**Background**
We build reception robots to order, each for a single bank, clinic or showroom, about 60 a year in all. Customers want a friendly, child-like figure that greets visitors, points the way and shows information on a screen. It stands on legs that do not walk, on a wheeled base. It has two arms with five axes each and a head with two. Visitors, children among them, will touch it.

**Goals**
- Height about 1,500 mm.
- A touchscreen of at least 10 inches, its centre 900 to 1,200 mm above the floor.
- Reach from shoulder to fingertips at least 500 mm, with a 0.1 kg leaflet held at arm's length.
- Travel at 0.4 m/s or more, over the foot and crest of 1:12 ramps.
- Eight hours on a charge at an average 50 W, from a 24 V supply.
- The customer's staff change the battery with the robot standing.
- Colours and small details differ between orders.

**Constraints**
- Base within 550 x 650 mm; mass at most 55 kg.
- Dry indoor use on smooth floors; no cables in sight.
- Openings at the joints keep out the 5.6 mm child's finger probe of IEC 61032. Where a gap must close, it squeezes with no more than 50 N.
- It stays up when pushed with 90 N at shoulder height.
- A visitor may pull a hand with 40 N, and a 30 kg child may step on a foot. Nothing may break.
- It stops by itself before a downward step, and has a stop button. A raised arm may sink when power is cut, but not fall.

# The design

**Staying up on a narrow base**

A tall figure on a small footprint is the hard part, so I start at the floor. I estimate 45 kg, or 441 N. A 90 N push at the shoulder, 1,146 mm up, needs supports 90 × 1,146 / 441 = 234 mm out on each side.

With two driven wheels and one or two castors, the tip lines run close to the middle. I use four castors near the corners and two driven wheels between them. The castors must swivel inside the skirt, which puts the tip line 150 mm out beside the axle. That holds 441 × 150 / 1,146 = 58 N. Widening the base to the full 550 mm gives about 70 N, and ballast up to 55 kg about the same. Both together reach only 85 N. Since even that misses, I kept a lighter robot on feet 484 mm wide, and it falls short. It could tip onto a child, so it needs the full 550 x 650 mm, ballast to 55 kg and straighter sides, with every tip line (90 × 1,146 + 3,200 for an outstretched arm) / 540 = 197 mm out even when the castors swivel inward. That barely fits: castors, floor sensors, wheel springs and braking must be worked out anew, and the push tested in every pose.

Six wheels on a rigid plate would lose drive on a ramp. At the foot of a 1:12 ramp the floor under the axle lies 238 × 184 / 422 / 12 = 8.6 mm below the line between the castors. So each wheel hangs on an arm 104 mm long that swings 6 degrees either way, or 11 mm. A soft spring, 42 mm compressed at 0.64 N/mm, acts at 204 mm and gives 53 N at the wheel. The drive's own weight brings that to about 90 N. At the foot about 68 N is left per wheel. With friction of 0.4 the pair pulls 54 N, and the ramp asks 441 / 12 = 37 N. That is 1.4 N m a wheel, against the 7 N m rated from a 60 W motor with a 50:1 gearhead.

Soft springs would let the robot lean when pushed. A flat steel beam between the two arms lets them swing freely as a pair, but resists one wheel rising alone with about 15 N per millimetre.

The chassis is 6 mm steel plate, about 7 kg. In aluminium it would weigh a third of that, but here the weight sits where I want it.

**From the feet to the shoulders**

Two welded 40 x 40 x 2 mm steel posts run through the legs to a waist plate, and four 16 mm aluminium bars go on to a folded shoulder bridge. A 90 N push forward bends each post with 45 N m at its foot, a nominal 18 MPa across the 20 mm cable hole, or about 54 at its edge, against a yield of 235.

**Joints that swallow their cables**

A shoulder could sit straight on a servo's output. Then the leads to the arm would run round the outside, and the servo's own bearing would carry the arm. Instead the servo stands beside a hollow steel spindle and drives it through 24 and 36 teeth. The spindle runs in two bearings 30 mm apart, and its liner leaves 13.6 mm for leads. At 8 N m peak the teeth push with 8 / 0.027 = 296 N. At the shoulders, where the drive carries weight, a bearing on a bracket takes that off the servo's shaft. The gearing means the servo's encoder repeats after 240 degrees of arm swing, so a pin and lug stop the spindle at 231. The neck's turn uses the same module.

Shoulder lift, elbow and nod share one hinge: a servo inside a ball, and a milled yoke around it. At the shoulders and elbows the yoke leaves the ball through a 4 mm stem in a 5 mm slot, which the finger probe cannot enter. A wide fork outside the ball would be easier to make, but would leave a moving gap on each side. A 40 N pull across the hand bends the stem with 40 × 0.436 = 17.4 N m. On a 30 x 4 mm section that is 218 MPa. Aluminium 7075-T6 takes that with a factor of two; 6061 would be close to yield.

Torques needed, against rated:
- Lift: about 3.2 N m with the arm stretched out and the leaflet, by estimate, against 3.5. This is the tightest axis.
- Swing: the same 3.2 against 4.7.
- Elbow: (0.35 kg × 75 mm + 0.25 kg × 230 mm) × 9.81 = 0.8 against 3.5.
- Upper arm twist: the same 0.8, with the upper arm level and the elbow bent, against 1.0.
- Wrist: a leaflet held 50 mm off the axis asks 0.05 against 0.3.
- Nod: about 1.2 kg × 35 mm × 9.81 = 0.4 against 3.5. The turn lifts nothing.

At the twist and wrist, paired bearings take pull and bending, so those servos see only torque.

**Shells for sixty a year**

Injection tools for body-sized shells make no sense at 60 a year. I vacuum-form the large ones in 3 mm ABS, which asks for draft and no undercuts. Symmetry saves tools: chest and back share one, the front of one leg is the back of the other, and the base is one forming sawn in two. Head, hands, balls and cuffs are powder-printed PA12, so a different cap or hand for one customer needs no tool. Paint brings both materials to the customer's colour. Frames are laser-cut and bent; spindles and hubs are turned, and bearing housings turned or milled.

Servos, gear motors, castors, battery, converter, computer, 11 inch display and sensors are bought.

**Wiring, stopping and assembly**

A 24 V, 20 Ah pack lies low between the toes. Two relays in series, each behind its own contact of the stop button, feed everything that moves; the computer stays on. When they open, the drives' supply rails are shorted through resistors, so the motors brake. Leads climb inside the posts, and half a metre hangs free below each shoulder spindle to take its twist.

Floor sensors look out at a shallow angle, to spots about 118 mm ahead of the trailing front castors. Braking forward lifts the driven wheels about their pivots, 104 mm ahead and 78 mm up, and leaves 180 × 104 / (104 + 0.4 × 78) = 138 N on them. With friction of 0.4, the base brakes at 1.2 m/s². From 0.47 m/s on the level it needs 90 mm, plus about 20 mm for reaction. Down a 1:12 ramp it would need about 290 mm in all, and from 0.4 m/s still about 210 mm. So down ramps, which its map marks, the controller must hold it to 0.25 m/s: 76 + 11 = 87 mm. Shorted motors would still let it creep down a ramp, at under 0.1 m/s. So at a missing floor the wheel driver must brake the wheels and hold them under power, which asks 1.4 N m each on the ramp.

Assembly runs upward: chassis, drives, posts, base cover lowered over the posts, leg shells, torso frame, arms, head, torso shells. The battery goes in last, the way it is changed: four screws free the toe cover, which slides forward, and four more free the strap. A wheel drive is workshop work, because the rear cover must first slide up the posts.

**Against the brief**

- Height: met, 1,497 mm.
- Screen: met, 11 inches, centred at 1,084 mm.
- Reach: met, 571 mm. Leaflet at arm's length: not shown, 3.2 of 3.5 N m on estimated masses; the arm must be weighed, and lightened or geared down if it asks more.
- Speed: met on the level, 60 rpm on 150 mm wheels gives 0.47 m/s. Down a 1:12 ramp it is missed, at 0.25 m/s: the floor sensors of the wider base must look farther ahead. Ramps: met by calculation.
- Running time: met, 480 Wh / 50 W = 9.6 h when new; at 83% of that capacity the pack must be replaced.
- Battery change while standing: met.
- Colours and details: met, by paint and printed parts.
- Base: met, 490 x 586 mm over the bumper strip. Mass: 45 kg estimated, to be weighed.
- No cables in sight: met, except under the open chin, where the leads behind the eyes show from below until it is closed.
- Finger probe: met at the ball slots; at the nape the gap is laid out to stay under 5 mm, to be probed. Under the chin it is missed: the head's opening stands about 19 mm off the neck there. A soft bellows on the head must close it, follow the nod and slide round the neck in the turn. The elbow's crook and the chin do close, where the controller cuts torque to 1.5 N m, or 30 N at 50 mm. The forearm's weight can make that (1.5 + 0.8) / 0.05 = 46 N, still within the 50 allowed. The armpit closes from 40 mm below the shoulder's axis, where the lift's full 8 N m would be 200 N. So there the controller makes the lift carry the arm's weight and close with only 1.5 N m in all: 1.5 / 0.04 = 38 N, to be measured.
- Push of 90 N: missed, about 58 N sideways and 441 × 184 / 1,146 = 71 N backward. Forward it is 92 N. All three are about 7 N less when the castors swivel inward.
- Hand pull: the yoke holds; the cradle and shoulder bridge, of weaker 5052, must be worked out. The pull puts 19 N m on a lift servo that stalls at 10.6, or on a swing drive that stalls at 10.6 × 36 / 24 = 16, and, with the elbow bent, 9 N m on a twist servo that stalls at 3. At the thumb's tip it puts 40 × 0.055 = 2.2 N m on a wrist servo that stalls at 1. So the gears of all four must be tested. Since that is beyond stall, the controller lets a pulled arm give way at rated torque, which still holds its weight. The test must show that the gears turn back unharmed, and that cables and covers survive the end of travel. A pull along the hinge also loads the servo's shaft and the pin opposite it with about 350 N each, which must be tested too.
- Child on a foot: the speaker ducts prop the insteps; the rest of the cover is to be tested.
- Stop button: met, on the back. Stopping before a step: not shown, with 8 mm left from full speed on an assumed friction; the sensors must see farther. Arms sinking: worked out at under 100 degrees a second, to be tested.

Other weak spots: the arms can reach the chest, so the controller keeps them off it. With the power cut on a ramp, the base creeps on, even over a step: its motors need brakes that close without power. The twist beam's screws hold by friction alone, and need dowels. A few printed shells taper to thin edges, which must be thickened.

The model that follows still has the narrow base and the open chin. Its notes still cut the drives' power at a missing floor, claim a stop within 95 mm, and lack the ramp speed, the armpit's limit and the yielding to a pull. It can't be released until all of these and the weak spots above are put right, and the tests are passed.

design.py (build123d, millimetres) builds the pieces and their assembly, and ends with product, the parts list, where each made piece names the folder of its shop programs. Its other words: bodies: what moves as one, the first standing still; joins: how the copies of a body hold; joints: a tree, each at 0 in the pose drawn; stops: copies that meet at the end of a range; couples: gears, screws, belts and cables; rolls: how it runs on the floor; springs: their two ends; cables: drawn only; order: each copy with the way it comes from, and how far; show: about six seconds of the product at work; along: threaded on before the wire is fixed; yearly: how many are made in a year; spec: the ratings, loads, sizes and flows of such a product; drives: what moves each axis; tools: tool points with their payload. Part 1 of 5:

FILE: design.py
"""Humanoid reception robot: two five-axis arms and a two-axis head on rigid legs and a wheeled base."""

import functools
import math
from bisect import bisect
from contextlib import contextmanager
from itertools import accumulate

from build123d import *


# ---------------------------------------------------------------- axes and pose
SHOULDER_X, SHOULDER_Z = 188, 1146
UPPER_ARM, FOREARM = 248, 150
POSE = {"left": dict(lift=10, twist=-90, elbow=8, wrist=0), "right": dict(lift=129, twist=90, elbow=103, wrist=10)}
RANGE = dict(swing=(-40, 180), lift=(0, 130), twist=(-135, 95), elbow=(0, 115), wrist=(-180, 30), turn=(-60, 60), nod=(-20, 20))
# With the forearm held forward, the wrist has the palm up at 0, the thumb up at -90 and the palm down at -180
WHEEL_D, WHEEL_W, TRACK = 150, 40, 360

# ---------------------------------------------------------------- walls and fastenings
FORMED, PRINTED, FINGER_WALL = 3, 2.2, 1.6  # walls of the vacuum-formed shells, the printed ones and the fingers
SEAM, GLUE = 0.2, 0.1  # half the gap between two shells; bond line
PITCH = {2: 0.4, 2.5: 0.45, 3: 0.5, 4: 0.7, 5: 0.8, 6: 1, 8: 1.25}
CLEAR = {2: 2.4, 2.5: 2.9, 3: 3.4, 4: 4.5, 5: 5.5, 6: 6.6}
PILOT = {2.2: 1.7, 2.9: 2.3, 4.2: 3.3}  # holes for thread-forming screws
CLINCH = {3: (4.2, 6.3, 1.5), 4: (5.4, 7.9, 2)}  # clinch nuts: shank, body, height
BEARING = {"6804": (20, 32, 7), "6805": (25, 37, 7), "688": (8, 16, 5), "686": (6, 13, 5)}
SEAT = {"6804": 31.988, "6805": 36.988, "688": 15.99, "686": 12.99}  # M7: the outer rings are pressed in
JOURNAL = {"6804": 19.99, "6805": 24.99, "688": 7.99, "686": 5.99}  # g6: the shafts slide in, so no force of assembly crosses the balls
JOURNAL_R = {size: d / 2 for size, d in JOURNAL.items()}
COUNTERBORE = {2.5: 5}
CIRCLIP_T, GROOVE_W, GROOVE_D = 1.2, 1.3, {20: 19, 25: 23.9}  # DIN 471
LAP_T, LAP_REACH, LAP_RIB, LAP_SLIDE = 2.7, 14, 12, 0.7  # strips behind the shells' side seams

# ---------------------------------------------------------------- base
BASE_W, BASE_L, BASE_Y = 484, 580, -11  # the heel reaches nearly as far behind the legs as the toes before them
BASE_CROWN, BASE_CORNER = 1500, 110
PLATE, CASTOR_H = 6, 52
DECK = CASTOR_H + PLATE
CHASSIS_INSET, RIM_INSET, RIM_T = 19, 34, 10
EDGE_BREAK = 0.3  # on the chassis' cut edges, which a hand meets from below
BUMPER_T, BUMPER_LEAD_X, BUMPER_LEAD = 3, 8, 5  # the switching strip round the rim; its lead goes in at the heel
RIM_TOP = DECK + RIM_T
RIM_SCREWS = [(s * x, y) for s in (1, -1) for x, y in ((42, -274), (209, -150), (209, 125), (45, 252))]
SKIRT_Z, SKIRT_TAPER = 28, 14
SCAN_W, SCAN_H, SCAN_R = (136, 100), 19, 6  # the arch in the toe that the scanner looks through: width at its foot and at its top
SHOE_X = (9, 23, 45, 70, 120, 170, 195, 215, 245)
SHOE = [  # y, then the height of the cover at each SHOE_X
    (-305, 98, 100, 104, 109, 112, 112, 111, 110, 108),
    (-260, 109, 111, 116, 122, 125, 124, 121, 118, 114),
    (-220, 123, 124, 128, 134, 138, 136, 131, 126, 120),
    (-180, 140, 141, 145, 151, 155, 152, 145, 137, 126),
    (-130, 158, 160, 168, 181, 189, 182, 168, 153, 134),
    (-80, 166, 170, 190, 220, 236, 221, 198, 172, 142),
    (-40, 166, 176, 220, 241, 244, 242, 226, 186, 146),
    (0, 166, 176, 229, 244, 244, 244, 234, 191, 148),
    (40, 163, 172, 219, 241, 244, 242, 226, 186, 146),
    (85, 149, 153, 176, 210, 230, 214, 194, 169, 141),
    (140, 131, 133, 141, 155, 168, 165, 158, 148, 132),
    (283, 124, 124, 125, 128, 131, 131, 129, 126, 122),
]
SHOE_EDGE, SHOE_START = 30, 12  # width of the rounded edge, and the angle at which it leaves the rim
COVER_SEAM, COVER_SCREW_Y, COVER_SCREW_Z = 0.5, (-16, -140), 79  # the toe cover parts from the base cover in line with the legs' seams
RAIL_Y, RAIL_H, RAIL_FOOT, RAIL_LAP_Z = -152, 20, 20, 170
ANKLE_X, ANKLE_HOLE = 120, 148
VENT_X, VENT_Y, VENT_PITCH, VENT_L, VENT_W = 131, -156, 17, 54, 6
WINDOW_Y, WINDOW_W, WINDOW_L, WINDOW_HOLE = -148, 96, 176, (128, 64)
SONAR_X, SONAR_Y, SONAR_Z, SONAR_PITCH, SONAR_D, SONAR_HOLE = 124, -275, 88, 26, 16, 16.4
HEEL_SONAR_Y, SIDE_SONAR = 254, (222, 60)
HEEL_Y, HEEL_Z, HEEL_W, HEEL_H, HEEL_PITCH, HEEL_LAP = 265, 89, 84, 30, 42, 5  # switch panel and its opening
HATCH_Y, HATCH, HATCH_R, HATCH_LEDGE, HATCH_LAP = 155, (300, 120), 12, 5, 8  # over fuses, boards and wheel driver
LID_SCREWS, LID_SEAT = [(95, 207), (-95, 207), (0, 103)], 10

# running gear
CASTOR_D, CASTOR_W, CASTOR_TRAIL, CASTOR_PLATE, CASTOR_T, CASTOR_HOLES = 40, 18, 17, 50, 2.5, 38
CASTORS = [(s * x, y) for x, y in ((125, -238), (170, 184)) for s in (1, -1)]  # the rear pair stands as far apart as it can swivel in the skirt
AXLE_Z = WHEEL_D / 2
MOTOR_X, MOTOR_SQUARE, MOTOR_L, MOTOR_HOLES, MOTOR_BOSS = 149, 80, 115, 66, 34
SHAFT_D, SHAFT_L, KEY_W, KEY_L, KEY_AT, KEY_DEEP = 10, 36, 3, 16, 23, 1.8
ARM_X = MOTOR_X + PLATE
PIVOT_Y, PIVOT_Z, PIVOT_D, PIVOT_L = -104, 78, 10, 40
BLOCK_W, BLOCK_L, BLOCK_H, BLOCK_HOLES, BUSH_D, BUSH_FLANGE = 33.8, 40, 34, 28, 16, 3
BUSH_SEAT = BUSH_D - 0.02  # the bush is sold over size
SPRING_X, SPRING_Y, TAB_Z, TAB_W, TAB_TIP, TAB_HOLE, STUD_L = 184, 100, 81, 28, 198, 12, 80
TAB_SHIFT = 1  # the tab's hole swings forward along the stud
SPRING_D, SPRING_WIRE, SPRING_COILS, SPRING_FREE = 16, 1.3, 14, 91  # long and soft: 90 N on a wheel, 63 at full droop, 117 at full bump
WASHER_D, WASHER_T = 24, 2  # ISO 7093: it seats the whole end coil, wherever the spring lies on its stud
SUSPENSION = [-6, 6]  # degrees; 11 of droop to the chassis and 11 of bump to the pad under the leg bridge: the foot and the crest of a 1:12 ramp take 9 each
PAD_X, PAD_Y, PAD_D, PAD_T = 110, 20, 20, 3
BEAM_Y, BEAM_Z, BEAM_W, BEAM_T, BEAM_H = -80, 74, 30, 4, 26  # the twist beam: 15 N for each mm that one wheel rises above the other
BEAM_SCREWS = [(BEAM_Y + s * BEAM_W / 4, BEAM_Z + BEAM_H - 8) for s in (1, -1)]
SPRING_L = DECK + STUD_L - WASHER_T - TAB_Z - PLATE
HUB_X, HUB_BOLTS, HUB_SET = 157, 42, 10
HUB = [(5, 0.5), (5.5, 0), (12.5, 0), (13, 0.5), (13, 14), (27.5, 14), (28, 14.5), (28, 21.5), (27.5, 22), (11, 22), (11, 27.5), (10.5, 28), (5, 28)]
HUB_FACE, WEB_T = 22, 6
BRIDGE_Z, BRIDGE_HALF, BRIDGE_FOOT, BRIDGE_L = 132, 54, 94, 286  # underside of the leg bridge
DUCT, DUCT_X, DUCT_Z = 20, 16, 92  # the cables' ways through the bridge; their bushes pass the battery lead's XT60 plug
BRIDGE_SCREWS = [(x, y) for x in (-120, -40, 40, 120) for y in (-83, 83)]

# supply and sensors
BATTERY, BATTERY_Y, BATTERY_LOW = (150, 115, 72), -156, 33  # its tray stays above the skirt's edge
PACK_FULL = 29.4  # volts of its seven cells when charged
BATTERY_PLUGS = dict(power=(-DUCT_X - 3, DUCT_Z + 1), charge=(DUCT_X + 3, DUCT_Z + 3))  # x and z, in the pack's rear face
STRAP_T, STRAP_W, STRAP_REACH, STRAP_SPAN, STRAP_ROWS = 2, 100, 100, 184, (78, 50)  # rows: the strap's screws from above, the tray's from below
BATTERY_PAD, BATTERY_SQUEEZE = (130, 25, 5), 1.5  # foam under the strap, which takes up the scatter of pack, tray and strap
STRAP_Z = BATTERY_LOW + BATTERY[2] + BATTERY_PAD[2] - BATTERY_SQUEEZE  # its underside
LIDAR_Y, LIDAR_W, LIDAR_HOLES, LEAD_HOLE = -271, 38, 28, 12  # it stands on the deck behind the bumper; its beam is 80 above the floor and sweeps 130 degrees
# The floor sensors look out and down, at spots that lie outside all six wheels and 115 or more ahead of them; from full speed the base stops in under 95
FLOOR_SENSORS = {"toe": (80, -266, -58), "corner": (185, -230, -45), "heel": (142, 238, 42)}  # the left ones: x, y, and their bearing from +x
FLOOR_SENSOR, FLOOR_HOLES, FLOOR_EAR, FLOOR_DROP, FLOOR_TILT, FLOOR_NOTCH = (20, 12, 8), 26, 2, 6, 28, (12, 14)
WEDGE_W, WEDGE_H, WEDGE_L, WEDGE_FOOT, WEDGE_SCREWS, WEDGE_LEAD = 34, 12, 22, 3, (12, -17), 30
SPEAKER_HOLES, SPEAKER_Z, SPEAKER_LEAD_Z, SOUND_DUCT, SOUND_WALL = 42, 98, 72, (56, 58), 2.5
POWER_AT, POWER_BOARD, POWER_HOLES, BOARD_T, BOARD_LIFT = (-70, 148), (140, 90), (132, 82), 1.6, 10
BOARD_R = 2
POWER_PLUGS = dict(battery=(56, -14), converter=(-40, 11), wheels=(-40, 33), servos=(-54, -37), computer=(-42, -37), stop=(-27, -39), display=(-12, -39),
                   amplifier=(2, -39), link=(20, -39), charge=(38, -38), switch=(50, -37), socket=(55, -27))
SENSOR_AT, SENSOR_BOARD, SENSOR_HOLES = (60, 194), (96, 56), (88, 48)
TOE_LEADS = ("right corner floor", "right toe sonar", "right toe floor", "presence", "left toe floor", "left toe sonar", "left corner floor")  # side by side over the leg bridge
HEEL_LEADS = ("bumper", "right heel sonar", "right heel floor", "left heel sonar", "left heel floor")
SENSOR_PLUGS = {name: (10 * k - 34, -22) for k, name in enumerate(TOE_LEADS)} | {name: (11 * k - 11, 22) for k, name in enumerate(HEEL_LEADS)}
SENSOR_PLUGS |= {"link": (-28, 22), "right side sonar": (-2, 14), "left side sonar": (38, 14), "hub": (-24, -14), "wheels": (38, -14)}
DRIVER_AT, DRIVER, DRIVER_HOLES = (95, 132), (96, 60, 28), (86, 40)
CONVERTER, CONVERTER_HOLES, CONVERTER_X, CONVERTER_Z = (74, 70, 26), 64, -95, 107  # on the leg bridge's rear wall, which cools it
PANEL_T, SOCKET_HOLE, SOCKET_BACK = 2.2, 16.2, 12

# ---------------------------------------------------------------- legs
LEG = [  # z, middle, half width, half depth
    (206, 122, 71, 70), (250, 120, 71, 70), (330, 116, 71, 70), (368, 114, 72, 71), (380, 113, 72, 71), (392, 112, 76, 75),
    (408, 110, 75, 74), (420, 109, 74, 74), (446, 107, 73, 74), (462, 107, 75, 75), (490, 106, 76, 77), (530, 103, 75, 75),
    (552, 102, 73, 72), (566, 101, 77, 77), (625, 97, 80, 79), (686, 94, 78, 75), (708, 94, 76, 74), (755, 94, 75, 74),
]
LEG_BOTTOM, LEG_TOP, LEG_FLAT = 226, 735, 0.07
KNEE, THIGH = (108, 433), (94, 722)  # x and z of the two screws of a leg shell
KNEE_CAP_D, LEG_STANDOFF, RIVET_HOLE, RIVET_HEAD = 44, 50, 6, 1
POST_X, POST, POST_WALL, POST_ENTRY_Z, POST_ENTRY = 103, 40, 2, 174, 20
FLANGE, FLANGE_HOLES, FLANGE_BORE = 80, 60, 28
LEG_LAPS = {"Shin lap": (260, 345), "Thigh lap": (635, 700)}  # from and to
LEG_SEAT = POST / 2 + RIVET_HEAD + LEG_STANDOFF + FORMED + 0.2  # a formed wall may come out this much thicker

# ---------------------------------------------------------------- torso
TORSO = [  # z, half width, half depth, flat share of the width, fullness
    (684, 177, 120, 0.38, 2.3), (740, 174, 120, 0.38, 2.3), (800, 169, 118, 0.38, 2.3), (846, 166, 116, 0.38, 2.3),
    (912, 159, 116, 0.38, 2.3), (985, 147, 112.5, 0.38, 2.3), (1026, 139, 110, 0.39, 2.3), (1090, 137, 110, 0.39, 2.3),
    (1140, 141, 110, 0.38, 2.3), (1165, 143, 107, 0.36, 2.3), (1186, 141, 99, 0.3, 2.3), (1196, 122, 89, 0.2, 2.15),
    (1202, 94, 78, 0.02, 2), (1206, 66, 60, 0.02, 2), (1210, 20, 20, 0.02, 2),
]
HEM_Z, BELT_Z, COLLAR_Z = 706, 880, 1202
WAIST_Y, CHEST_Y = 116, 110  # the flat faces under belt and screen
PAINT = 0.05
PAINTED_Y = CHEST_Y + PAINT
BELT_H, BELT_T, BUCKLE_D = 32, 5, 86
CHEST_SCREW_X, BELT_SCREW_X, SEAM_SCREW = 20, 48, 8  # the belt's screws lie beside the buckle
ARM_HOLE, NECK_HOLE = 79, (172, 148)
SCREEN_W, SCREEN_H, SCREEN_Y, SCREEN_Z, SCREEN_TILT, SCREEN_LIP = 268, 167, -142, 1084, 5, 10
PICTURE, DISPLAY, DISPLAY_HOLES, BEZEL_T, SCREEN_DEPTH = (247, 147), (256, 156, 9), (200, 110), 3, 16
DISPLAY_CLEAR = 3.6  # ISO 273 coarse for the display's four M3, which lie far apart in a printed piece
VESA = 75
STOP_HOLE = 22.3  # ISO 22 mm push-button hole
PLUG_HOLE, DISPLAY_PLUGS = 44, dict(video=(-11, 0), touch=(11, 4), supply=(6, -12))  # the display's plugs stand in this hole
TORSO_LAPS, HIP_SCREW_Y, HIP_SCREW_Z = dict(pelvis=(740, 868), chest=(900, 1070)), 7, 752

# frame
WAIST_Z, WAIST_T, WAIST_PLATE, WAIST_TONGUE = 836, 4, (290, 116), 116
BAR, BAR_X, BAR_Y, BAR_THREAD = 16, 70, 48, 14
YOKE_PLATE_T, YOKE_PLATE_R, YOKE_PLATE_TOP, YOKE_PLATE_W = 4, 5, 1186, 72  # the shoulder bridge
CARRIER_T, CARRIER_HALF, CARRIER_H, CARRIER_HOLES = 2, 50, 100, 68
TRAY_Z, TRAY, TRAY_HOLES = 955, (160, 100), 70
HUB_BOARD_X, HUB_BOARD, HUB_BOARD_HOLES, TRAY_LIFT = -20, (88, 88), (80, 80), 8
BRANCHES = ("left arm", "left lift", "left swing", "neck", "right swing", "right lift", "right arm")  # each has its fuse and its lead
HUB_PLUGS = dict(supply=(34, -14), eyes=(-37, 2), base=(-37, -22), usb=(2, -44)) | {name: (11.5 * (k - 3), 30) for k, name in enumerate(BRANCHES)}
AMP_X, AMP, AMP_HOLES = 44, (32, 46), 38
COMPUTER, COMPUTER_HOLES, PORT_Z = (112, 104, 42), 75, 860

# ---------------------------------------------------------------- joints
SERVO = {  # case: width, length, height, axis from the head; screw holes along and across; horn: diameter, height, bolt circle; thread
    "large": dict(w=33.5, l=58.5, h=44, head=13.75, along=(-10.5, 41.5), across=13.5, horn=26, rise=3, pcd=20, m=2.5),
    "medium": dict(w=28.5, l=46.5, h=34, head=11.25, along=(-8, 32), across=11, horn=20.5, rise=2, pcd=15, m=2.5),
    "small": dict(w=20, l=34, h=23, head=9.5, along=(-7, 22), across=8, horn=16, rise=3, pcd=11, m=2),
}
LARGE, MEDIUM, SMALL = SERVO.values()
SERVO_HALF, SERVO_TAIL = LARGE["h"] / 2, LARGE["along"][1]
SOCKET_AT = 22  # the bus sockets in the large servo's sides
MODULE, PINION_TEETH, SPINDLE_TEETH, BACKLASH = 1.5, 24, 36, 0.1
GEAR_CENTRES = MODULE * (PINION_TEETH + SPINDLE_TEETH) / 2
GEAR_FROM, GEAR_TO, SPINDLE_FACE, SPINDLE_THREAD, HOUSING_L, HOUSING_BOLTS = 4, 14, 17, 7, 37, 48
PINION_R, SPINDLE_R = MODULE * (PINION_TEETH + 2) / 2, MODULE * (SPINDLE_TEETH + 2) / 2
PINION = [(0, -2.4), (3.6, -2.4), (3.95, -2), (3.95, -1), (13, -1), (13, GEAR_FROM), (PINION_R, GEAR_FROM), (PINION_R, GEAR_TO), (0, GEAR_TO)]
PINION_SEAT, PINION_BEARING_Z = 3, 7
BRACKET_W, BRACKET_IN, BRACKET_OUT, BRACKET_Z, BRACKET_R, BRACKET_THREAD = 16, 23, 31, (14.5, 18.5), 3.5, 7  # the bridge over a shoulder's pinion
BRACKET_SCREWS = [(0, s * (BRACKET_IN + BRACKET_OUT) / 2) for s in (1, -1)]
BRACKET_PIN, BRACKET_HOLE = (JOURNAL["686"], 12), 5.96  # the pin is pressed into the bracket and slides into the bearing
SPINDLE = [(8, -40.5), (8.5, -41), (9.5, -41), (JOURNAL_R["6804"], -40.5), (JOURNAL_R["6804"], 0), (11.75, 0), (11.75, GEAR_FROM),
           (SPINDLE_R, GEAR_FROM), (SPINDLE_R, GEAR_TO), (22, GEAR_TO), (22, SPINDLE_FACE), (10, SPINDLE_FACE), (10, 19), (9.5, 19.5), (8.5, 19.5), (8, 19)]
LINER_PLAY, LINER_WALL, LINER_FLANGE, LINER_BARB, LINER_NOSE, LINER_SLIT = 0.2, 1, 1.5, 0.8, (0.8, 2.5), (2, 24)  # nose: the barb's land and whole length
# A pin in the spindle and a lug on its housing leave 231 degrees of travel, less than the 240 after which the servo's encoder repeats
LUG_H, LUG_HALF, LUG_CUTTER, LUG_PIN, LUG_PIN_R, LUG_PIN_Z, PIN_PRESS = 3.5, 68, 6, (4, 10), 17.5, 0.5, 0.02
LUG_PIN_TURNS = {"left": 250, "neck": 180, "right": 110}
SEAT_R = SEAT["6804"] / 2
HOUSING = [(14.5, -30), (SEAT_R, -30), (SEAT_R, -36.5), (16.5, -37), (19.5, -37), (20, -36.5), (20, -12), (27.5, -12), (27.5, -4), (19, -4),
           (19, LUG_H - 0.5), (18.5, LUG_H), (16.5, LUG_H), (16.5, 0), (SEAT_R, -0.5), (SEAT_R, -7), (14.5, -7)]
CRADLE_T, CRADLE_W, CRADLE_BACK, CRADLE_TIP, CRADLE_HOLES = 3, 38, 60, 35, (26, 18)
MODULE_X = SHOULDER_X - CRADLE_BACK - SPINDLE_FACE
NOD_Z = YOKE_PLATE_TOP + SPINDLE_FACE + CRADLE_BACK
YOKE_W, YOKE_HALF, YOKE_BRIDGE, YOKE_STEM, YOKE_FOOT, YOKE_R = 30, 30, (28, 33), 4, (53, 58), 5.5
HORN_Y, IDLER_Y = SERVO_HALF + LARGE["rise"], SERVO_HALF + 2  # inner faces of the yoke's cheeks
FOOT_L, FOOT_HOLES, ACCESS_D, IDLER_BORE = 42, (20, 34), 6.5, 14
PIN_AF, PIN_TOP, PIN_THREAD = 10, 18, 6.5
PIN = [(0, -6), (1.5, -6), (2, -5.5), (2, -1.2), (1.5, -1.2), (1.5, 0), (3.7, 0), (JOURNAL_R["688"], 0.3), (JOURNAL_R["688"], 8.3)]  # the bearing floats on it
PILOT_D, PILOT_T = 8, 2  # the servo horn's recess; the flange of the plug that centres a yoke in it
HORN_PILOT = [(0, -6.4), (3.6, -6.4), (3.99, -6), (3.99, 0), (13, 0), (13, PILOT_T), (0, PILOT_T)]
TWIST_HUB = [(0, -37.4), (3.6, -37.4), (3.95, -37), (3.95, -36), (10.25, -36), (10.25, -32), (12, -32), (JOURNAL_R["6805"], -31.5), (JOURNAL_R["6805"], -7),
             (14.25, -7), (14.25, -6), (23.5, -6), (24, -5.5), (24, -0.5), (23.5, 0), (10, 0), (10, -31), (0, -31)]
TWIST_AT, TWIST_H, TWIST_W, TWIST_BORE, TWIST_RECESS, TWIST_THREAD = YOKE_FOOT[1] - TWIST_HUB[8][1], 28, 42, 34, 6, 6
TWIST_SCREW_X, TWIST_SCREW_Z, TWIST_PLATE_HOLES = 15, 8, (33, 36)  # the links' screws lie so far below the housing's top
TWIST_CLIP_Z = TWIST_HUB[8][1] - TWIST_H + TWIST_RECESS
MOUNT_T = 3  # the plates that carry the twist and wrist servos
LINK_T, LINK_W, COVER_SCREWS = 3, (40, 34), (132, 172)
WRIST_ROD, WRIST_THREAD = 60, 5.5
WRIST_AT, WRIST_H, WRIST_D, WRIST_FLANGE, WRIST_PLATE, WRIST_CLIP_Z = YOKE_FOOT[1] + WRIST_ROD, 30, 50, 7, 54, 8.5
WRIST_HOUSING = [(16.5, MOUNT_T), (17.9, MOUNT_T), (17.9, WRIST_H - WRIST_FLANGE), (WRIST_D / 2, WRIST_H - WRIST_FLANGE), (WRIST_D / 2, WRIST_H - 0.5), (WRIST_D / 2 - 0.5, WRIST_H),
                 (16.5, WRIST_H), (SEAT_R, WRIST_H - 0.5), (SEAT_R, WRIST_H - 7), (14.5, WRIST_H - 7), (14.5, WRIST_CLIP_Z + 7), (SEAT_R, WRIST_CLIP_Z + 7), (SEAT_R, MOUNT_T + 0.5)]
WRIST_HUB = [(0, 3), (8, 3), (8, 5.3), (9.6, 5.3), (JOURNAL_R["6804"], 5.7), (JOURNAL_R["6804"], WRIST_H), (11.5, WRIST_H), (11.5, 63.5), (11, 64), (8, 64), (8, 8), (0, 8)]
HAND_SCREWS = (168, 177)

# ---------------------------------------------------------------- arm covers
BALL_R, STUB_R, STUB_L, BALL_SLOT, BALL_GAP = 48, 38, 57, 5, 0.7  # the slot is narrower than a small child's finger (the 5.6 probe of IEC 61032)
SHOULDER_SCREWS = [(53, 27), (53, -27)]  # inside the chest
ELBOW_SCREWS = [(-30, -21), (-36, 6)]
CUFF_TOP, CUFF_END, CUFF_R, CUFF_W, CUFF_PROUD, SPIGOT = 39, 63, 44.5, 25, 1, 7
CUFF_FLAT = 37  # from the axis to the flats in the cuff's spigot, which hold its inserts
UPPER = [(50, -43, 43, 43), (70, -43.5, 43.5, 43.5), (130, -47, 47, 46), (185, -48.5, 48.5, 47), (240, -47, 47, 45)]  # from the shoulder: outer, inner side, half depth
UPPER_CUT = (33, 11)  # the slanted end at the elbow: distance, tilt
FORE = [(0, -51, 40, 44), (30, -47, 39, 42), (73, -41, 37, 39), (115, -38, 37, 38), (152, -37.5, 37.5, 37.5)]  # from the elbow
FORE_CUT = (34, 24)
PALM = [(150.6, -37.5, 37.5, 37.5), (162, -39, 37, 38.5), (180, -42, 33, 40), (203, -42, 22, 42), (220, -35, 18, 42), (232, -22, 17, 41), (241, -6, 14, 36)]
PALM_ROOM = [(FOREARM, *PALM[0][1:]), *PALM[1:5], (230, -22, 17, 41), (238.5, -8, 14.5, 37)]
FINGERS = [(29, 313), (10, 323), (-10, 317), (-29, 300)]  # place across the hand, tip
FINGER_X, FINGER_R, KNUCKLE = (3, 8), (9.3, 8), 226  # at the knuckle and at the tip
THUMB, THUMB_R = [(12, 24, -180), (21, 44, -214), (24, 49, -250)], [(14, 11.5), (10.5, 8.5)]
GUARD_AT, GUARD_L, GUARD_W, GUARD_T = 190, 74, 46, 2.5  # the dark plate on the back of the hand

# ---------------------------------------------------------------- head
NECK = [(1202.3, 96, 80), (1204, 94, 78), (1206, 82, 53), (1213, 61, 49.5), (1226, 49, 48.5), (1266, 48.5, 48.5), (1282, 44.5, 44.5)]  # z, half width, half depth
NECK_POST = (50, 24)
NAPE, NAPE_GAP = [(0, 1237), (48, 1266), (100, 1278)], 1.2  # y and z of the head's underside behind the ears
HEAD = [  # z, half width, front, back
    (1229, 24, -74, -26), (1236, 48, -87, 22), (1248, 65, -95, 56), (1262, 78, -100, 77), (1288, 94, -103, 96),
    (1323, 103, -104, 107), (1362, 107, -105, 109), (1398, 104, -102, 106),
]
FACE_N = 2.25
NOSE = [(1276, 0, 12), (1282, 8, 13), (1290, 14, 11), (1305, 8, 8), (1325, 2, 8), (1345, 0, 9)]  # z, height, half width
MOUTH_Z, BROW_X, BROW_Z = 1253, 49, 1361
EYE_X, EYE_Y, EYE_Z, EYE_YAW, EYE_D, PUPIL_D = 46, -95, 1320, 20, 44, 30
EYE_SEAT, EYE_BACK, EYE_BOARD, EYE_HOLES, EYE_PLUGS = 5, 13, 54, 46, 24
EAR_AT, EAR_YAW, EAR_D, EAR_PLUG = (90, 32, 1312), 20, 34, 20
CAP_R, CAP_Y, CAP_Z, CAP_BORE, CAP_RIM = 119, 3, 1378, 114, (1380, 1340)
CAP_SCREW_Z, CAP_SCREW_TURNS = 1353, (35, 90, 145)
VISOR_Z, VISOR_TOP, VISOR_HALF, VISOR_TIP = 1374, 1411, 126, -142
HEAD_FRAME_T, HEAD_FRAME_W, HEAD_FRAME_Y = 2, 64, 60
HEAD_Z = NOD_Z + YOKE_FOOT[1]
FACE_SCREWS, REAR_SCREWS, CHEEK_SCREWS = (24, 1357), (14, 1334), (76, 1292)  # x and z
CAMERA_Y, CAMERA_Z, CAMERA_HOLES = -88, 1358, 24
MIC_Z, MIC_CIRCLE, MIC_HOLES, MIC_D, MIC_PORT = 104, 58, 56, 5, 2  # under the crown, above the cap's centre
BOOT_D, BOOT_H, BOOT_SQUEEZE = 8, 3, 0.4

X, Y, Z = Vector(1, 0, 0), Vector(0, 1, 0), Vector(0, 0, 1)
BOTTOM = (Align.CENTER, Align.CENTER, Align.MIN)


# ================================================================ features
def grid(across, along, x=0, y=0):
    return [(x + u * across / 2, y + v * along / 2) for u in (1, -1) for v in (1, -1)]


def circle_of(diameter, count=4, start=0):
    return [(diameter / 2 * math.cos(a := math.radians(start + 360 * k / count)), diameter / 2 * math.sin(a)) for k in range(count)]


def level(points, z):
    return [(x, y, z) for x, y in points]


def upright(points, y):
    return [(x, y, z) for x, z in points]


def boss(d, length, points, way=Z, mode=Mode.ADD):
    with Locations(*[Plane(p, z_dir=way).location for p in points]):
        Cylinder(d / 2, length, align=BOTTOM, mode=mode)


def drill(d, depth, points, way=-Z):
    boss(d, depth, points, way, Mode.SUBTRACT)


def tap(d, depth, points, way=-Z):
    """A blind thread with its core hole, three pitches deeper, and the drill's point."""
    r, deep = (d - PITCH[d]) / 2, depth + 3 * PITCH[d]
    with Locations(*[Plane(p, z_dir=way).location for p in points]):
        add(tool_of(((0, 0), (d / 2, 0), (d / 2, depth), (r, depth), (r, deep), (0, deep + 0.6 * r))), mode=Mode.SUBTRACT)


def lead_in(d, width, point, way):
    with Locations(Plane(point, z_dir=way).location):
        Cone(d / 2 + width, d / 2, width, align=BOTTOM, mode=Mode.SUBTRACT)


def block(xs, ys, zs, mode=Mode.ADD):
    with Locations((sum(xs) / 2, sum(ys) / 2, sum(zs) / 2)):
        Box(abs(xs[1] - xs[0]), abs(ys[1] - ys[0]), abs(zs[1] - zs[0]), mode=mode)


def outline(points, plane=Plane.XZ):
    return plane * Face(Wire.make_polygon(points))


def tool_of(profile):
    return Solid.revolve(outline(profile), 360, Axis.Z)


def turned(profile, mode=Mode.ADD):
    revolve(outline(profile), Axis.Z, mode=mode)


def strip(line, thickness, radius, plane):
    """The section of a bent sheet about its middle line, with this radius inside each bend."""
    points = [Vector(p) for p in line]
    ways = [(b - a).normalized() for a, b in zip(points, points[1:])]
    lefts = [Z.cross(w) * thickness / 2 for w in ways]
    shifts = [lefts[0], *(a + b for a, b in zip(lefts, lefts[1:])), lefts[-1]]
    face = Face(Wire.make_polygon([p + s for p, s in zip(points, shifts)] + [p - s for p, s in zip(points, shifts)][::-1]))
    for p, s, a, b in zip(points[1:], shifts[1:], ways, ways[1:]):
        inward = s * a.cross(b).Z
        for corner, r in ((p + inward, radius), (p - inward, radius + thickness)):
            face = face.fillet_2d(r, [face.vertices().sort_by_distance(corner)[0]])
    return plane * face


def hat(half, top, foot, reach):
    return [(-reach, foot), (-half, foot), (-half, top), (half, top), (half, foot), (reach, foot)]


def channel(half, back, tip):
    return [(-half, tip), (-half, back), (half, back), (half, tip)]


def gear_outline(teeth):
    """Involute teeth of 20 degrees, one of them on +x."""
    pitch, angle = MODULE * teeth / 2, math.radians(20)
    base, root, tip = pitch * math.cos(angle), pitch - 1.25 * MODULE, pitch + MODULE
    involute = lambda r: math.tan(a := math.acos(min(base / r, 1))) - a
    half = lambda r: (math.pi * MODULE - 2 * BACKLASH) / (4 * pitch) + involute(pitch) - involute(r)
    at = lambda r, a: Vector(r * math.cos(a), r * math.sin(a))
    radii, edges = [root + (tip - root) * k / 4 for k in range(5)], []
    for k in range(teeth):
        a, step = 2 * math.pi * k / teeth, 2 * math.pi / teeth
        rise, fall = [at(r, a - half(r)) for r in radii], [at(r, a + half(r)) for r in radii[::-1]]
        edges += [Edge.make_spline(rise), Edge.make_three_point_arc(rise[-1], at(tip, a), fall[0]), Edge.make_spline(fall),
                  Edge.make_three_point_arc(fall[-1], at(root, a + step / 2), at(root, a + step - half(root)))]
    return Face(Wire(edges))


def cut_teeth(teeth):
    gaps = Face(Wire.make_circle(MODULE * teeth)).cut(gear_outline(teeth))
    extrude(Pos(0, 0, GEAR_FROM) * gaps, GEAR_TO - GEAR_FROM, dir=Z, mode=Mode.SUBTRACT)


# ================================================================ sculpted skins
def curve(table, u):
    """The columns of a table at u, on curves that pass through its rows and never overshoot them."""
    k = min(max(bisect([r[0] for r in table], u) - 1, 0), len(table) - 2)
    rate = lambda j, i: (table[j + 1][i] - table[j][i]) / (table[j + 1][0] - table[j][0])

    def slope(j, i):
        p, q = rate(max(j - 1, 0), i), rate(min(j, len(table) - 2), i)
        return 2 * p * q / (p + q) if p * q > 0 else 0

    a, b = table[k], table[k + 1]
    h = b[0] - a[0]
    t = min(max((u - a[0]) / h, 0), 1)
    return [(1 + 2 * t) * (1 - t) ** 2 * a[i] + t * (1 - t) ** 2 * h * slope(k, i) + t * t * (3 - 2 * t) * b[i] + t * t * (t - 1) * h * slope(k + 1, i) for i in range(1, len(a))]


def even(rows, step):
    """Rows at even steps along the surface."""
    run = [0, *accumulate(math.hypot(b[0] - a[0], max(abs(v - u) for u, v in zip(a[1:], b[1:]))) for a, b in zip(rows, rows[1:]))]
    table, count = [(s, *r) for s, r in zip(run, rows)], round(run[-1] / step)
    return [curve(table, run[-1] * k / count) for k in range(count + 1)]


def spaced(line, count):
    """Points at even steps along a fine line."""
    run = [0, *accumulate((b - a).length for a, b in zip(line, line[1:]))]
    spots = [(min(bisect(run, s := run[-1] * k / count) - 1, len(line) - 2), s) for k in range(count + 1)]
    return [line[i] + (line[i + 1] - line[i]) * ((s - run[i]) / (run[i + 1] - run[i])) for i, s in spots]


def arch(z, x, half, depth, flat, n, count):
    """The front half of a level section, with three degrees of draft, carried 14 past the parting."""
    quarter = [(half + 0.7, 14)]
    for k in range(201):
        t = k * math.pi / 400
        rise = math.sin(t) ** (2 / n)
        quarter.append((flat * half + (half - flat * half - 0.05 * depth * rise) * abs(math.cos(t)) ** (2 / n), -depth * rise))
    return spaced([Vector(x + u, v, z) for u, v in quarter] + [Vector(x - u, v, z) for u, v in quarter[::-1]], count)


def lofted(net, wall=0, ring=False):
    """The solid through a net of points, or the room that lies one wall inside it."""
    if wall:
        moved = []
        for i, row in enumerate(net):
            up, down, n = net[min(i + 1, len(net) - 1)], net[max(i - 1, 0)], len(row)
            k = min(math.ceil(3 / (row[1] - row[0]).length), n // 6)  # neighbours far enough off to give a steady normal
            step = (lambda j: row[(j + k) % n] - row[j - k]) if ring else (lambda j: row[min(j + 1, n - 1)] - row[max(j - 1, 0)])
            moved.append([p + step(j).cross(up[j] - down[j]).normalized() * wall for j, p in enumerate(row)])
        net = moved
    ends = [[Vector(p.X, p.Y, sum(q.Z for q in row) / len(row)) for p in row] for row in (net[0], net[-1])]
    wires = []
    for row in (ends[0], *net[1:-1], ends[1]):
        edge = Edge.make_spline(row, periodic=ring, parameters=list(range(len(row) + ring)))
        wires.append(Wire([edge] if ring else [edge, Edge.make_line(row[-1], row[0])]))
    return Solid.make_loft(wires)


def ovals(rows):
    """The solid through ellipses (z, middle x, middle y, half width, half depth)."""
    return lofted([[Vector(x + a * u, y + b * v, z) for u, v in circle_of(2, 16, 11.25)] for z, x, y, a, b in rows], ring=True)


def limb(rows, wall=0):
    """An arm's skin along -z, from rows (distance, outer side, inner side, half depth)."""
    return ovals([(-s, (a + b) / 2, 0, (b - a) / 2 - wall, half - wall) for s, a, b, half in even(rows, 12)])


@functools.cache
def base_plan(inset):
    """The outline of the base: four crowned sides and four round corners."""
    with BuildSketch() as plan:
        reach = (BASE_CROWN - BASE_W / 2, BASE_CROWN - BASE_L / 2)
        for k, (x, y) in enumerate(((reach[0], 0), (-reach[0], 0), (0, reach[1]), (0, -reach[1]))):
            with Locations(Location((x, BASE_Y + y, 0), 45)):
                Circle(BASE_CROWN - inset, mode=Mode.INTERSECT if k else Mode.ADD)
        fillet(plan.vertices(), BASE_CORNER - inset)
    return plan.face()


def shoe_height(x, y):
    across = list(zip(SHOE_X, curve(SHOE, y)))
    return curve([(0, across[0][1]), *across], abs(x))[0]


@functools.cache
def base_net():
    edge = base_plan(0).outer_wire()
    rim = sorted((edge.position_at(k / 720) for k in range(720)), key=lambda p: math.atan2(p.X, p.Y) % math.tau)
    heel, columns, start = Vector(0, BASE_Y + BASE_L / 2), [], math.radians(SHOE_START)
    for p in spaced([heel, *rim[1:-1], heel], 104)[:-1]:
        line = []
        for k in range(31):
            t = k * math.pi / 60
            q = p * (1 - SHOE_EDGE * (math.cos(start) - math.cos(t)) / p.length)
            line.append(q + Z * (RIM_TOP + (shoe_height(q.X, q.Y) - RIM_TOP) * (math.sin(t) - math.sin(start)) / (1 - math.sin(start))))
        for k in range(1, 161):
            r = q * (1 - 0.96 * k / 160)
            line.append(r + Z * shoe_height(r.X, r.Y))
        points = spaced(line, 112)
        columns.append(points[:97:3] + points[98:107:2] + points[107:])  # closer in the valley between the shoes
    return [list(row) for row in zip(*columns)]


@functools.cache
def base_skin(wall=0):
    return lofted(base_net(), wall, ring=True)


def skirt_skin(wall=0, past=0):
    slope = SKIRT_TAPER / (DECK - SKIRT_Z)
    inset = lambda z: 1 + (DECK - z) * slope + wall * math.hypot(1, slope)
    return Solid.make_loft([Pos(0, 0, z) * base_plan(inset(z)).outer_wire() for z in (DECK + past, SKIRT_Z - past)], ruled=True)


@functools.cache
def leg_skin(wall=0):
    return lofted([arch(z, x, half, depth, LEG_FLAT, 2, 28) for z, x, half, depth in even(LEG, 7)], wall)


@functools.cache
def torso_skin(part, wall=0):
    """The front half of the "chest", the "pelvis", or the "crotch", which is the pelvis with its hollow above the legs."""
    rows = even(TORSO, 9)
    rows = [r for r in rows if r[0] > BELT_Z - 34] if part == "chest" else [r for r in rows if r[0] < BELT_Z + 34]
    hollow = lambda p: 5 * math.exp(-(p.X / 34) ** 2 - ((p.Z - 742 - 0.012 * p.X ** 2) / 16) ** 2) * (part == "crotch")
    return lofted([[p + Y * hollow(p) for p in arch(z, 0, *sizes, 40)] for z, *sizes in rows], wall)


def relief(x, z):
    """Nose, cheeks, lips and brows, above the plain face."""
    bump = lambda u, v: math.exp(-u * u - v * v)
    height, half = curve(NOSE, z)
    smile, brow = z - MOUTH_Z - 0.008 * x * x, z - BROW_Z + 0.018 * (abs(x) - BROW_X) ** 2
    lips = 4 * bump(x / 19, smile / 8) - 3.5 * bump(x / 23, smile / 3.2)
    return height * bump(x / half, 0) + lips + 2.2 * bump((abs(x) - BROW_X) / 17, brow / 3.5) + 3 * bump((abs(x) - 52) / 24, (z - 1278) / 20)


@functools.cache
def head_skin(wall=0, face=False):
    net, count = [], 72 if face else 32
    for z, half, front, back in even(HEAD, 3.2 if face else 10):
        row = []
        for k in range(count):
            t = math.tau * k / count
            t += 0.62 * math.sin(t) * face  # closer steps round the nose
            u, v = math.sin(t), math.cos(t)
            r = (abs(u) ** FACE_N + abs(v) ** FACE_N) ** (-1 / FACE_N) if v < 0 else 1
            x, y = half * r * u, (front + back) / 2 + (back - front) / 2 * r * v
            row.append(Vector(x, y - (relief(x, z) * min(-3 * v, 1) if face and v < 0 else 0), z))
        net.append(row)
    return lofted(net, wall, ring=True)


def above(point, normal):
    return Solid.make_cylinder(400, 400, Plane(point, z_dir=normal))


def slant(cut, beyond, way):
    """All that lies farther from the elbow than a cuff's slanted end; way is 1 on the upper arm and -1 on the forearm."""
    distance, tilt = cut
    return above(Z * way * (distance + beyond), Vector(-math.tan(math.radians(tilt)), 0, way))


def crook(wall, way):
    """The wedge that an arm gives up inside the elbow, so that it can close."""
    half = math.radians(180 - RANGE["elbow"][1]) / 2
    normal = Vector(math.cos(half), 0, -way * math.sin(half))
    return above(normal * -(wall + CUFF_PROUD + BALL_GAP), normal)


@functools.cache
def upper_skin(wall=0):
    """About the elbow's centre."""
    return (Pos(0, 0, UPPER_ARM) * limb(UPPER, wall)).cut(crook(wall, 1))


@functools.cache
def fore_skin(wall=0):
    return limb(FORE, wall).cut(crook(wall, -1))


# ================================================================ base covers
VENTS = [(s * VENT_X, VENT_Y + (k - 1.5) * VENT_PITCH) for s in (1, -1) for k in range(4)]
SONAR_HOLES = [(s * SONAR_X + u * SONAR_PITCH / 2, SONAR_Z) for s in (1, -1) for u in (1, -1)]
LID_SEATS = [(x, y, round(shoe_height(x, y)) - LID_SEAT) for x, y in LID_SCREWS]


def hatch(grow, mode=Mode.ADD):
    with BuildSketch(Plane.XY.offset(105)) as opening:
        with Locations((0, HATCH_Y)):
            RectangleRounded(HATCH[0] + 2 * grow, HATCH[1] + 2 * grow, HATCH_R + grow)
    extrude(opening.sketch, 150, mode=mode)


def base_flank(y, z):
    """The cover's skin at its left side, a little above the rim."""
    x, start = math.sqrt(BASE_CROWN ** 2 - (y - BASE_Y) ** 2) - BASE_CROWN + BASE_W / 2, math.radians(SHOE_START)
    t = math.asin(math.sin(start) + (1 - math.sin(start)) * (z - RIM_TOP) / (shoe_height(x, y) - RIM_TOP))
    return Vector(x, y) * (1 - SHOE_EDGE * (math.cos(start) - math.cos(t)) / math.hypot(x, y)) + Z * z


def cover_screw(s, y):
    """Square to the flank, on the side that s gives."""
    at = lambda dy, dz: Vector(s * (p := base_flank(y + dy, COVER_SCREW_Z + dz)).X, p.Y, p.Z)
    return Plane(at(0, 0), z_dir=(at(1, 0) - at(-1, 0)).cross(at(0, 1) - at(0, -1)) * s)


TOE_SCREWS = {s: [cover_screw(s, y) for y in COVER_SCREW_Y] for s in (1, -1)}
SIDE_SONAR_HOLES = {s: [(s * SIDE_SONAR[0], SIDE_SONAR[1] + u * SONAR_PITCH / 2, SONAR_Z) for u in (1, -1)] for s in (1, -1)}


@functools.cache
def base_shell():
    """One forming, which is sawn into the base cover and the toe cover."""
    with BuildPart() as shell:
        add(base_skin())
        add(base_skin(FORMED), mode=Mode.SUBTRACT)
        block((-300, 300), (-400, 300), (0, RIM_TOP + GLUE), Mode.SUBTRACT)
        drill(ANKLE_HOLE, 200, level(pair((ANKLE_X, 0)), 100), Z)
    return shell.part


def make_base_cover():
    with BuildPart() as cover:
        add(base_shell())
        block((-300, 300), (-400, COVER_SEAM), (0, 300), Mode.SUBTRACT)
        drill(SONAR_HOLE, 50, upright(SONAR_HOLES, HEEL_SONAR_Y), Y)
        for s, holes in SIDE_SONAR_HOLES.items():
            drill(SONAR_HOLE, 50, holes, X * s)
        with BuildSketch(Plane.XZ.offset(-HEEL_Y)):  # opening for switch and socket
            with Locations((0, HEEL_Z)):
                SlotOverall(HEEL_W, HEEL_H)
        extrude(amount=-80, mode=Mode.SUBTRACT)
        hatch(0, Mode.SUBTRACT)
    return cover.part


@functools.cache
def scan_arch():
    """Across (x) and above the rim (y); it is carried as far below."""
    foot, top = (w / 2 for w in SCAN_W)
    with BuildSketch() as sketch:
        Polygon((2 * foot - top, -SCAN_H), (top, SCAN_H), (-top, SCAN_H), (top - 2 * foot, -SCAN_H), align=None)
        fillet(sketch.vertices(), SCAN_R + 1)
    return sketch.face()


def make_toe_cover():
    """Slides off forward, and lays the battery open."""
    with BuildPart() as cover:
        add(base_shell())
        block((-300, 300), (-COVER_SEAM, 300), (0, 300), Mode.SUBTRACT)
        with BuildSketch(Plane.XY.offset(100)):
            with Locations(*VENTS):
                SlotOverall(VENT_L, VENT_W)
            with Locations((0, WINDOW_Y)):
                SlotOverall(*WINDOW_HOLE, rotation=90)
        extrude(amount=200, mode=Mode.SUBTRACT)
        drill(SONAR_HOLE, 50, upright(SONAR_HOLES, SONAR_Y), -Y)
        extrude(Plane((0, LIDAR_Y, RIM_TOP), X, -Y) * scan_arch(), 50, dir=-Y, mode=Mode.SUBTRACT)
        with Locations(*[seat.location for seats in TOE_SCREWS.values() for seat in seats]):
            drill(CLEAR[4], 2 * FORMED, [(0, 0, 1)])
    return cover.part


@functools.cache
def make_cover_rail(side=1):
    """Glued on the rim and behind the base cover's seam."""
    if side < 0:
        return mirror(make_cover_rail(), Plane.YZ)
    xs, ys, low = (BASE_W / 2 - 2 * RIM_INSET, BASE_W / 2), (RAIL_Y, LAP_REACH), RIM_TOP + GLUE
    seats = [seat.location for seat in TOE_SCREWS[1]]
    with BuildPart() as foot:
        block(xs, ys, (low, low + FORMED))
        extrude(base_plan(RAIL_FOOT), RAIL_LAP_Z, dir=Z, mode=Mode.SUBTRACT)
    with BuildPart() as rail:
        block(xs, ys, (low, low + RAIL_H))
        block(xs, (-LAP_REACH, LAP_REACH), (low, RAIL_LAP_Z))
        add(Pos(-SEAM - LAP_T, 0, 0) * base_skin(FORMED), mode=Mode.SUBTRACT)
        add(foot.part)
        with Locations(*seats):
            boss(12, 14, [(0, 0, 0)], -Z)
        add(Pos(-SEAM, 0, 0) * base_skin(FORMED), mode=Mode.INTERSECT)
        with Locations(*seats):
            drill(5, 12, [(0, 0, 0)])  # for M4 inserts
    return rail.part


def make_heel_lid():
    """Lies flush in the hatch."""
    with BuildPart() as lid:
        hatch(-3 * SEAM)
        add(base_skin(FORMED), mode=Mode.SUBTRACT)
        boss(12, 2 * LID_SEAT, LID_SEATS)
        add(base_skin(), mode=Mode.INTERSECT)
        drill(CLEAR[4], 5, LID_SEATS, Z)
        drill(8.5, 2 * LID_SEAT, [Vector(p) + Z * 3 for p in LID_SEATS], Z)
    return lid.part


def make_lid_frame():
    """Stiffens the hatch's edge from below, and carries the lid."""
    with BuildPart() as frame:
        hatch(HATCH_LAP)
        hatch(-HATCH_LEDGE, Mode.SUBTRACT)
        add(Pos(0, 0, -FORMED - 1) * base_skin(FORMED), mode=Mode.SUBTRACT)
        boss(17, 3 * LID_SEAT, [Vector(p) - Z * 9 for p in LID_SEATS])
        add(Pos(0, 0, -2 * GLUE) * base_skin(FORMED), mode=Mode.INTERSECT)
        drill(13, 2 * LID_SEAT, LID_SEATS, Z)
        drill(5, 9, LID_SEATS)  # for M4 inserts
    return frame.part


def make_sensor_window():
    with BuildPart() as window:
        with BuildSketch():
            with Locations((0, WINDOW_Y)):
                Ellipse(WINDOW_W / 2, WINDOW_L / 2)
        extrude(amount=300)
        add(Pos(0, 0, PRINTED + GLUE) * base_skin(), mode=Mode.INTERSECT)
        block((-60, 60), (-260, -40), (0, 80), Mode.SUBTRACT)
        add(Pos(0, 0, GLUE) * base_skin(), mode=Mode.SUBTRACT)
    return window.part


def make_rim():
    with BuildPart() as rim:
        with BuildSketch():
            add(base_plan(0))
            add(base_plan(RIM_INSET), mode=Mode.SUBTRACT)
            with Locations((0, LIDAR_Y)):  # round the scanner's foot
                RectangleRounded(LIDAR_W + 2, LIDAR_W + 2, 4, mode=Mode.SUBTRACT)
            with Locations(*RIM_SCREWS):
                Circle(PILOT[4.2] / 2, mode=Mode.SUBTRACT)
        extrude(amount=RIM_T)
        drill(BUMPER_LEAD, RIM_INSET + 1, [(BUMPER_LEAD_X, BASE_Y + BASE_L / 2, RIM_T / 2)], -Y)
    return rim.part


def make_switch_panel():
    """A shallow well, glued behind the heel's opening, which it closes."""
    with BuildPart() as panel:
        with BuildSketch(Plane.XZ.offset(PANEL_T - HEEL_Y)):
            with Locations((0, HEEL_Z)):
                SlotOverall(HEEL_W + 2 * HEEL_LAP, HEEL_H + 2 * HEEL_LAP)
        extrude(amount=-20)
        add(Pos(0, -2 * GLUE, 0) * base_skin(FORMED), mode=Mode.INTERSECT)
        with BuildSketch(Plane.XZ.offset(-HEEL_Y)):
            with Locations((0, HEEL_Z)):
                SlotOverall(HEEL_W, HEEL_H)
        extrude(amount=-20, mode=Mode.SUBTRACT)
        drill(ROCKER_HOLE, PANEL_T, [(-HEEL_PITCH / 2, HEEL_Y, HEEL_Z)], -Y)
        drill(SOCKET_HOLE, PANEL_T, [(HEEL_PITCH / 2, HEEL_Y, HEEL_Z)], -Y)
    return panel.part

@functools.cache
def make_speaker_duct(side=1):
    """Holds a speaker, leads its sound to the slots, and props the instep where a child would step on it."""
    if side < 0:
        return mirror(make_speaker_duct(), Plane.YZ)
    (w, d), t, pillars = SOUND_DUCT, SOUND_WALL, grid(SPEAKER_HOLES, SPEAKER_HOLES, VENT_X, VENT_Y)
    with BuildPart() as duct:
        with BuildSketch(Plane.XY.offset(DECK)):
            with Locations((VENT_X, VENT_Y)):
                RectangleRounded(w + 2 * t, d + 2 * t, 2 * t)
        extrude(amount=150)
        add(Pos(0, 0, -0.5) * base_skin(FORMED), mode=Mode.INTERSECT)
        for z, reach in ((SPEAKER_Z, 150), (SPEAKER_Z - 3, -50)):
            with BuildSketch(Plane.XY.offset(z)):
                with Locations((VENT_X, VENT_Y)):
                    RectangleRounded(w, d, t)
            extrude(amount=reach, mode=Mode.SUBTRACT)
        boss(8, SPEAKER_Z - DECK, level(pillars, DECK))
        drill(48, 3, [(VENT_X, VENT_Y, SPEAKER_Z)])
        drill(PILOT[2.9], 10, level(pillars, SPEAKER_Z))
        drill(PILOT[2.9], 10, level(pillars, DECK), Z)
        drill(6, t, [(VENT_X, VENT_Y + d / 2, SPEAKER_LEAD_Z)], Y)
    return duct.part


def floor_mount(s, x, y, bearing):
    """Under the chassis, on the side that s gives; its y points the way that the sensor looks."""
    return Pos(s * x, y, CASTOR_H) * Rot(0, 0, s * (bearing - 90))


FLOOR_MOUNTS = {f"{side} {name}": floor_mount(s, *place) for name, place in FLOOR_SENSORS.items() for side, s in (("left", 1), ("right", -1))}
FLOOR_SEAT = Pos(0, 0, -FLOOR_DROP) * Rot(90 - FLOOR_TILT, 0, 0)  # the sensor on its wedge


def make_skirt():
    with BuildPart() as skirt:
        add(skirt_skin())
        add(skirt_skin(FORMED, 1), mode=Mode.SUBTRACT)
        block((-300, 300), (-400, 300), (DECK - GLUE, RIM_TOP), Mode.SUBTRACT)
        with Locations(*FLOOR_MOUNTS.values()):  # the floor sensors look out here
            block((-FLOOR_NOTCH[0] / 2, FLOOR_NOTCH[0] / 2), (0, 60), (-CASTOR_H, SKIRT_Z + FLOOR_NOTCH[1] - CASTOR_H), Mode.SUBTRACT)
    return skirt.part


# ================================================================ leg and torso shells
def half_shell(outer, inner, low, high):
    add(outer)
    add(inner, mode=Mode.SUBTRACT)
    block((-250, 250), (-200, -SEAM), (low, high), Mode.INTERSECT)


@functools.cache
def make_leg_shell(side=1):
    """The front of one leg, which is also the back of the other."""
    if side < 0:
        return mirror(make_leg_shell(), Plane.YZ)
    with BuildPart() as shell:
        half_shell(leg_skin(), leg_skin(FORMED), LEG_BOTTOM, LEG_TOP)
        drill(CLEAR[4], 100, upright([KNEE, THIGH], 0), -Y)
    return shell.part


def mirror_of(front):
    return front.mirror(Plane.XZ)


def lap_half(skin, gap, low, high):
    """The front half of a strip behind a side seam."""
    return (skin(FORMED + gap) & Solid.make_box(250, LAP_REACH, high - low, Plane((0, -LAP_REACH, low)))).cut(skin(FORMED + LAP_T))


def make_leg_lap(name):
    """Two strips on a rib, glued into one shell."""
    low, high = LEG_LAPS[name]
    with BuildPart() as lap:
        add(leg_skin(FORMED + 2 * GLUE))
        block((0, 250), (-100, 0), (low, high), Mode.INTERSECT)
        add(leg_skin(FORMED + LAP_T), mode=Mode.SUBTRACT)
        for zs in ((low, (low + high - LAP_RIB) / 2), ((low + high + LAP_RIB) / 2, high)):
            block((0, 250), (-100, -LAP_REACH), zs, Mode.SUBTRACT)
        add([mirror_of(tongue) for tongue in lap_half(leg_skin, LAP_SLIDE, low, high).solids()])
    return lap.part


@functools.cache
def make_knee_cap(side=1):
    if side < 0:
        return mirror(make_knee_cap(), Plane.YZ)
    top, r = LEG_SEAT, KNEE_CAP_D / 2
    with BuildPart() as cap:
        with Locations(Plane((KNEE[0], -top, KNEE[1]), z_dir=-Y).location):
            add(tool_of([(0, -8), (r, -8), (r, 0.5), (r - 3, 3.5), (r - 7, 3.5), (r - 9, 2.5), (r - 12, 4.5), (0, 4.5)]))
        add(Pos(0, -2 * GLUE, 0) * leg_skin(), mode=Mode.SUBTRACT)
        drill(8.5, 10, upright([KNEE], 2 - top), -Y)  # the shell's screw lies sunk in here
    return cap.part


CHEST_SCREWS = [(s * x, BELT_Z + SEAM_SCREW) for x in (CHEST_SCREW_X, BELT_SCREW_X) for s in (1, -1)]
PELVIS_SCREWS = [(s * BELT_SCREW_X, BELT_Z - SEAM_SCREW) for s in (1, -1)]
VESA_HOLES = grid(VESA, VESA, 0, SCREEN_Z)  # VESA 75


def flank(y, z):
    """The torso's skin at its left side."""
    half, depth, flat, n = curve(TORSO, z)
    return Vector(flat * half + (half - flat * half - 0.05 * abs(y)) * (1 - abs(y / depth) ** n) ** (1 / n), y, z)


def hip_screw(x, y):
    """Square to the skin, on the side (x) and the half (y) that the signs give."""
    at = lambda dy, dz: Vector(x * (p := flank(y * HIP_SCREW_Y + dy, HIP_SCREW_Z + dz)).X, p.Y, p.Z)
    return Plane(at(0, 0), z_dir=(at(1, 0) - at(-1, 0)).cross(at(0, 1) - at(0, -1)) * x)


HIP_SCREWS = [hip_screw(x, 1) for x in (1, -1)]


def make_torso_lap(part):
    """Glued behind a side seam of the front shell, where it lines up the back one."""
    with BuildPart() as lap:
        front = lap_half(functools.partial(torso_skin, part), 2 * GLUE, *TORSO_LAPS[part])
        add([front, mirror_of(front)])
        if part == "pelvis":
            with Locations(*[hip_screw(1, y).location for y in (1, -1)]):
                boss(9, 7, [(0, 0, -FORMED - 1)], -Z)
                drill(PILOT[2.9], 12, [(0, 0, 0)])
    return lap.part


def make_pelvis_shell(part):
    with BuildPart() as shell:
        half_shell(torso_skin(part), torso_skin(part, FORMED), HEM_Z, BELT_Z - SEAM)
        drill(CLEAR[4], 150, upright(PELVIS_SCREWS, 0), -Y)
        if part == "pelvis":  # the back is screwed to the laps above the hem
            with Locations(*[hip_screw(x, -1).location for x in (1, -1)]):
                drill(CLEAR[3], 2 * FORMED, [(0, 0, 1)])
    return shell.part


def make_pelvis_floor():
    """Closes the hem round the thighs."""
    z, x, half, depth = HEM_Z, *curve(LEG, HEM_Z)
    a, b, *shape = curve(TORSO, HEM_Z + FORMED)
    edge = arch(0, 0, a - FORMED - 2 * GLUE, b - FORMED - GLUE, *shape, 40)
    with BuildPart() as floor:
        with BuildSketch():
            add(Face(Wire([Edge.make_spline(edge), Edge.make_line(edge[-1], edge[0])])))
            with Locations((x, 0), (-x, 0)):
                Circle(half + 2, mode=Mode.SUBTRACT)
            with Locations((0, -100 - SEAM)):
                Rectangle(2 * x + 1.5 * half, 200, mode=Mode.INTERSECT)
        extrude(amount=FORMED)
    return floor.part


def make_chest_shell(hole):
    """Front and back come off one tool: the middle hole takes the screen's plugs in one and the stop button in the other."""
    with BuildPart() as shell:
        half_shell(torso_skin("chest"), torso_skin("chest", FORMED), BELT_Z + SEAM, COLLAR_Z)
        drill(ARM_HOLE, 400, [(-200, 0, SHOULDER_Z)], X)
        with BuildSketch(Plane.XY.offset(COLLAR_Z)):
            SlotOverall(*NECK_HOLE)
        extrude(amount=-10, mode=Mode.SUBTRACT)
        drill(CLEAR[4], 150, upright(CHEST_SCREWS + VESA_HOLES, 0), -Y)
        drill(hole, 150, [(0, 0, SCREEN_Z)], -Y)
    return shell.part


def make_belt():
    def band(proud, low, high):
        rows = [(z, *curve(TORSO, z)) for z in (low, (low + high) / 2, high)]
        return lofted([arch(z, 0, a + proud, b + proud, flat * a / (a + proud), n, 40) for z, a, b, flat, n in rows])

    low, high = BELT_Z - BELT_H / 2, BELT_Z + BELT_H / 2
    with BuildPart() as belt:
        half_shell(band(BELT_T, low - 1, high + 1), band(0.4, low - 2, high + 2), low, high)
        boss(12, 1, upright(CHEST_SCREWS[2:], -WAIST_Y), -Y)
        drill(10, 2.8, upright(CHEST_SCREWS[:2] + PELVIS_SCREWS, -WAIST_Y), -Y)  # room for the shells' screws
        drill(CLEAR[4], 10, upright(CHEST_SCREWS[2:], -WAIST_Y), -Y)
        drill(8.5, 10, upright(CHEST_SCREWS[2:], -WAIST_Y - 2.5), -Y)
    return belt.part


def make_buckle():
    r = BUCKLE_D / 2
    with BuildPart() as buckle:
        turned([(0, BELT_T + GLUE), (r - 2.5, BELT_T + GLUE), (r - 2.5, 0.5), (r, 0.5), (r, 8), (r - 3, 11), (r - 7, 11), (r - 9, 9), (0, 9)])
        block((-r, r), (-BELT_H / 2 - SEAM, BELT_H / 2 + SEAM), (0, BELT_T + GLUE), Mode.SUBTRACT)
    return buckle.part


# ================================================================ screen
SCREEN = Pos(0, SCREEN_Y, SCREEN_Z) * Rot(90 - SCREEN_TILT, 0, 0)  # z out of the glass
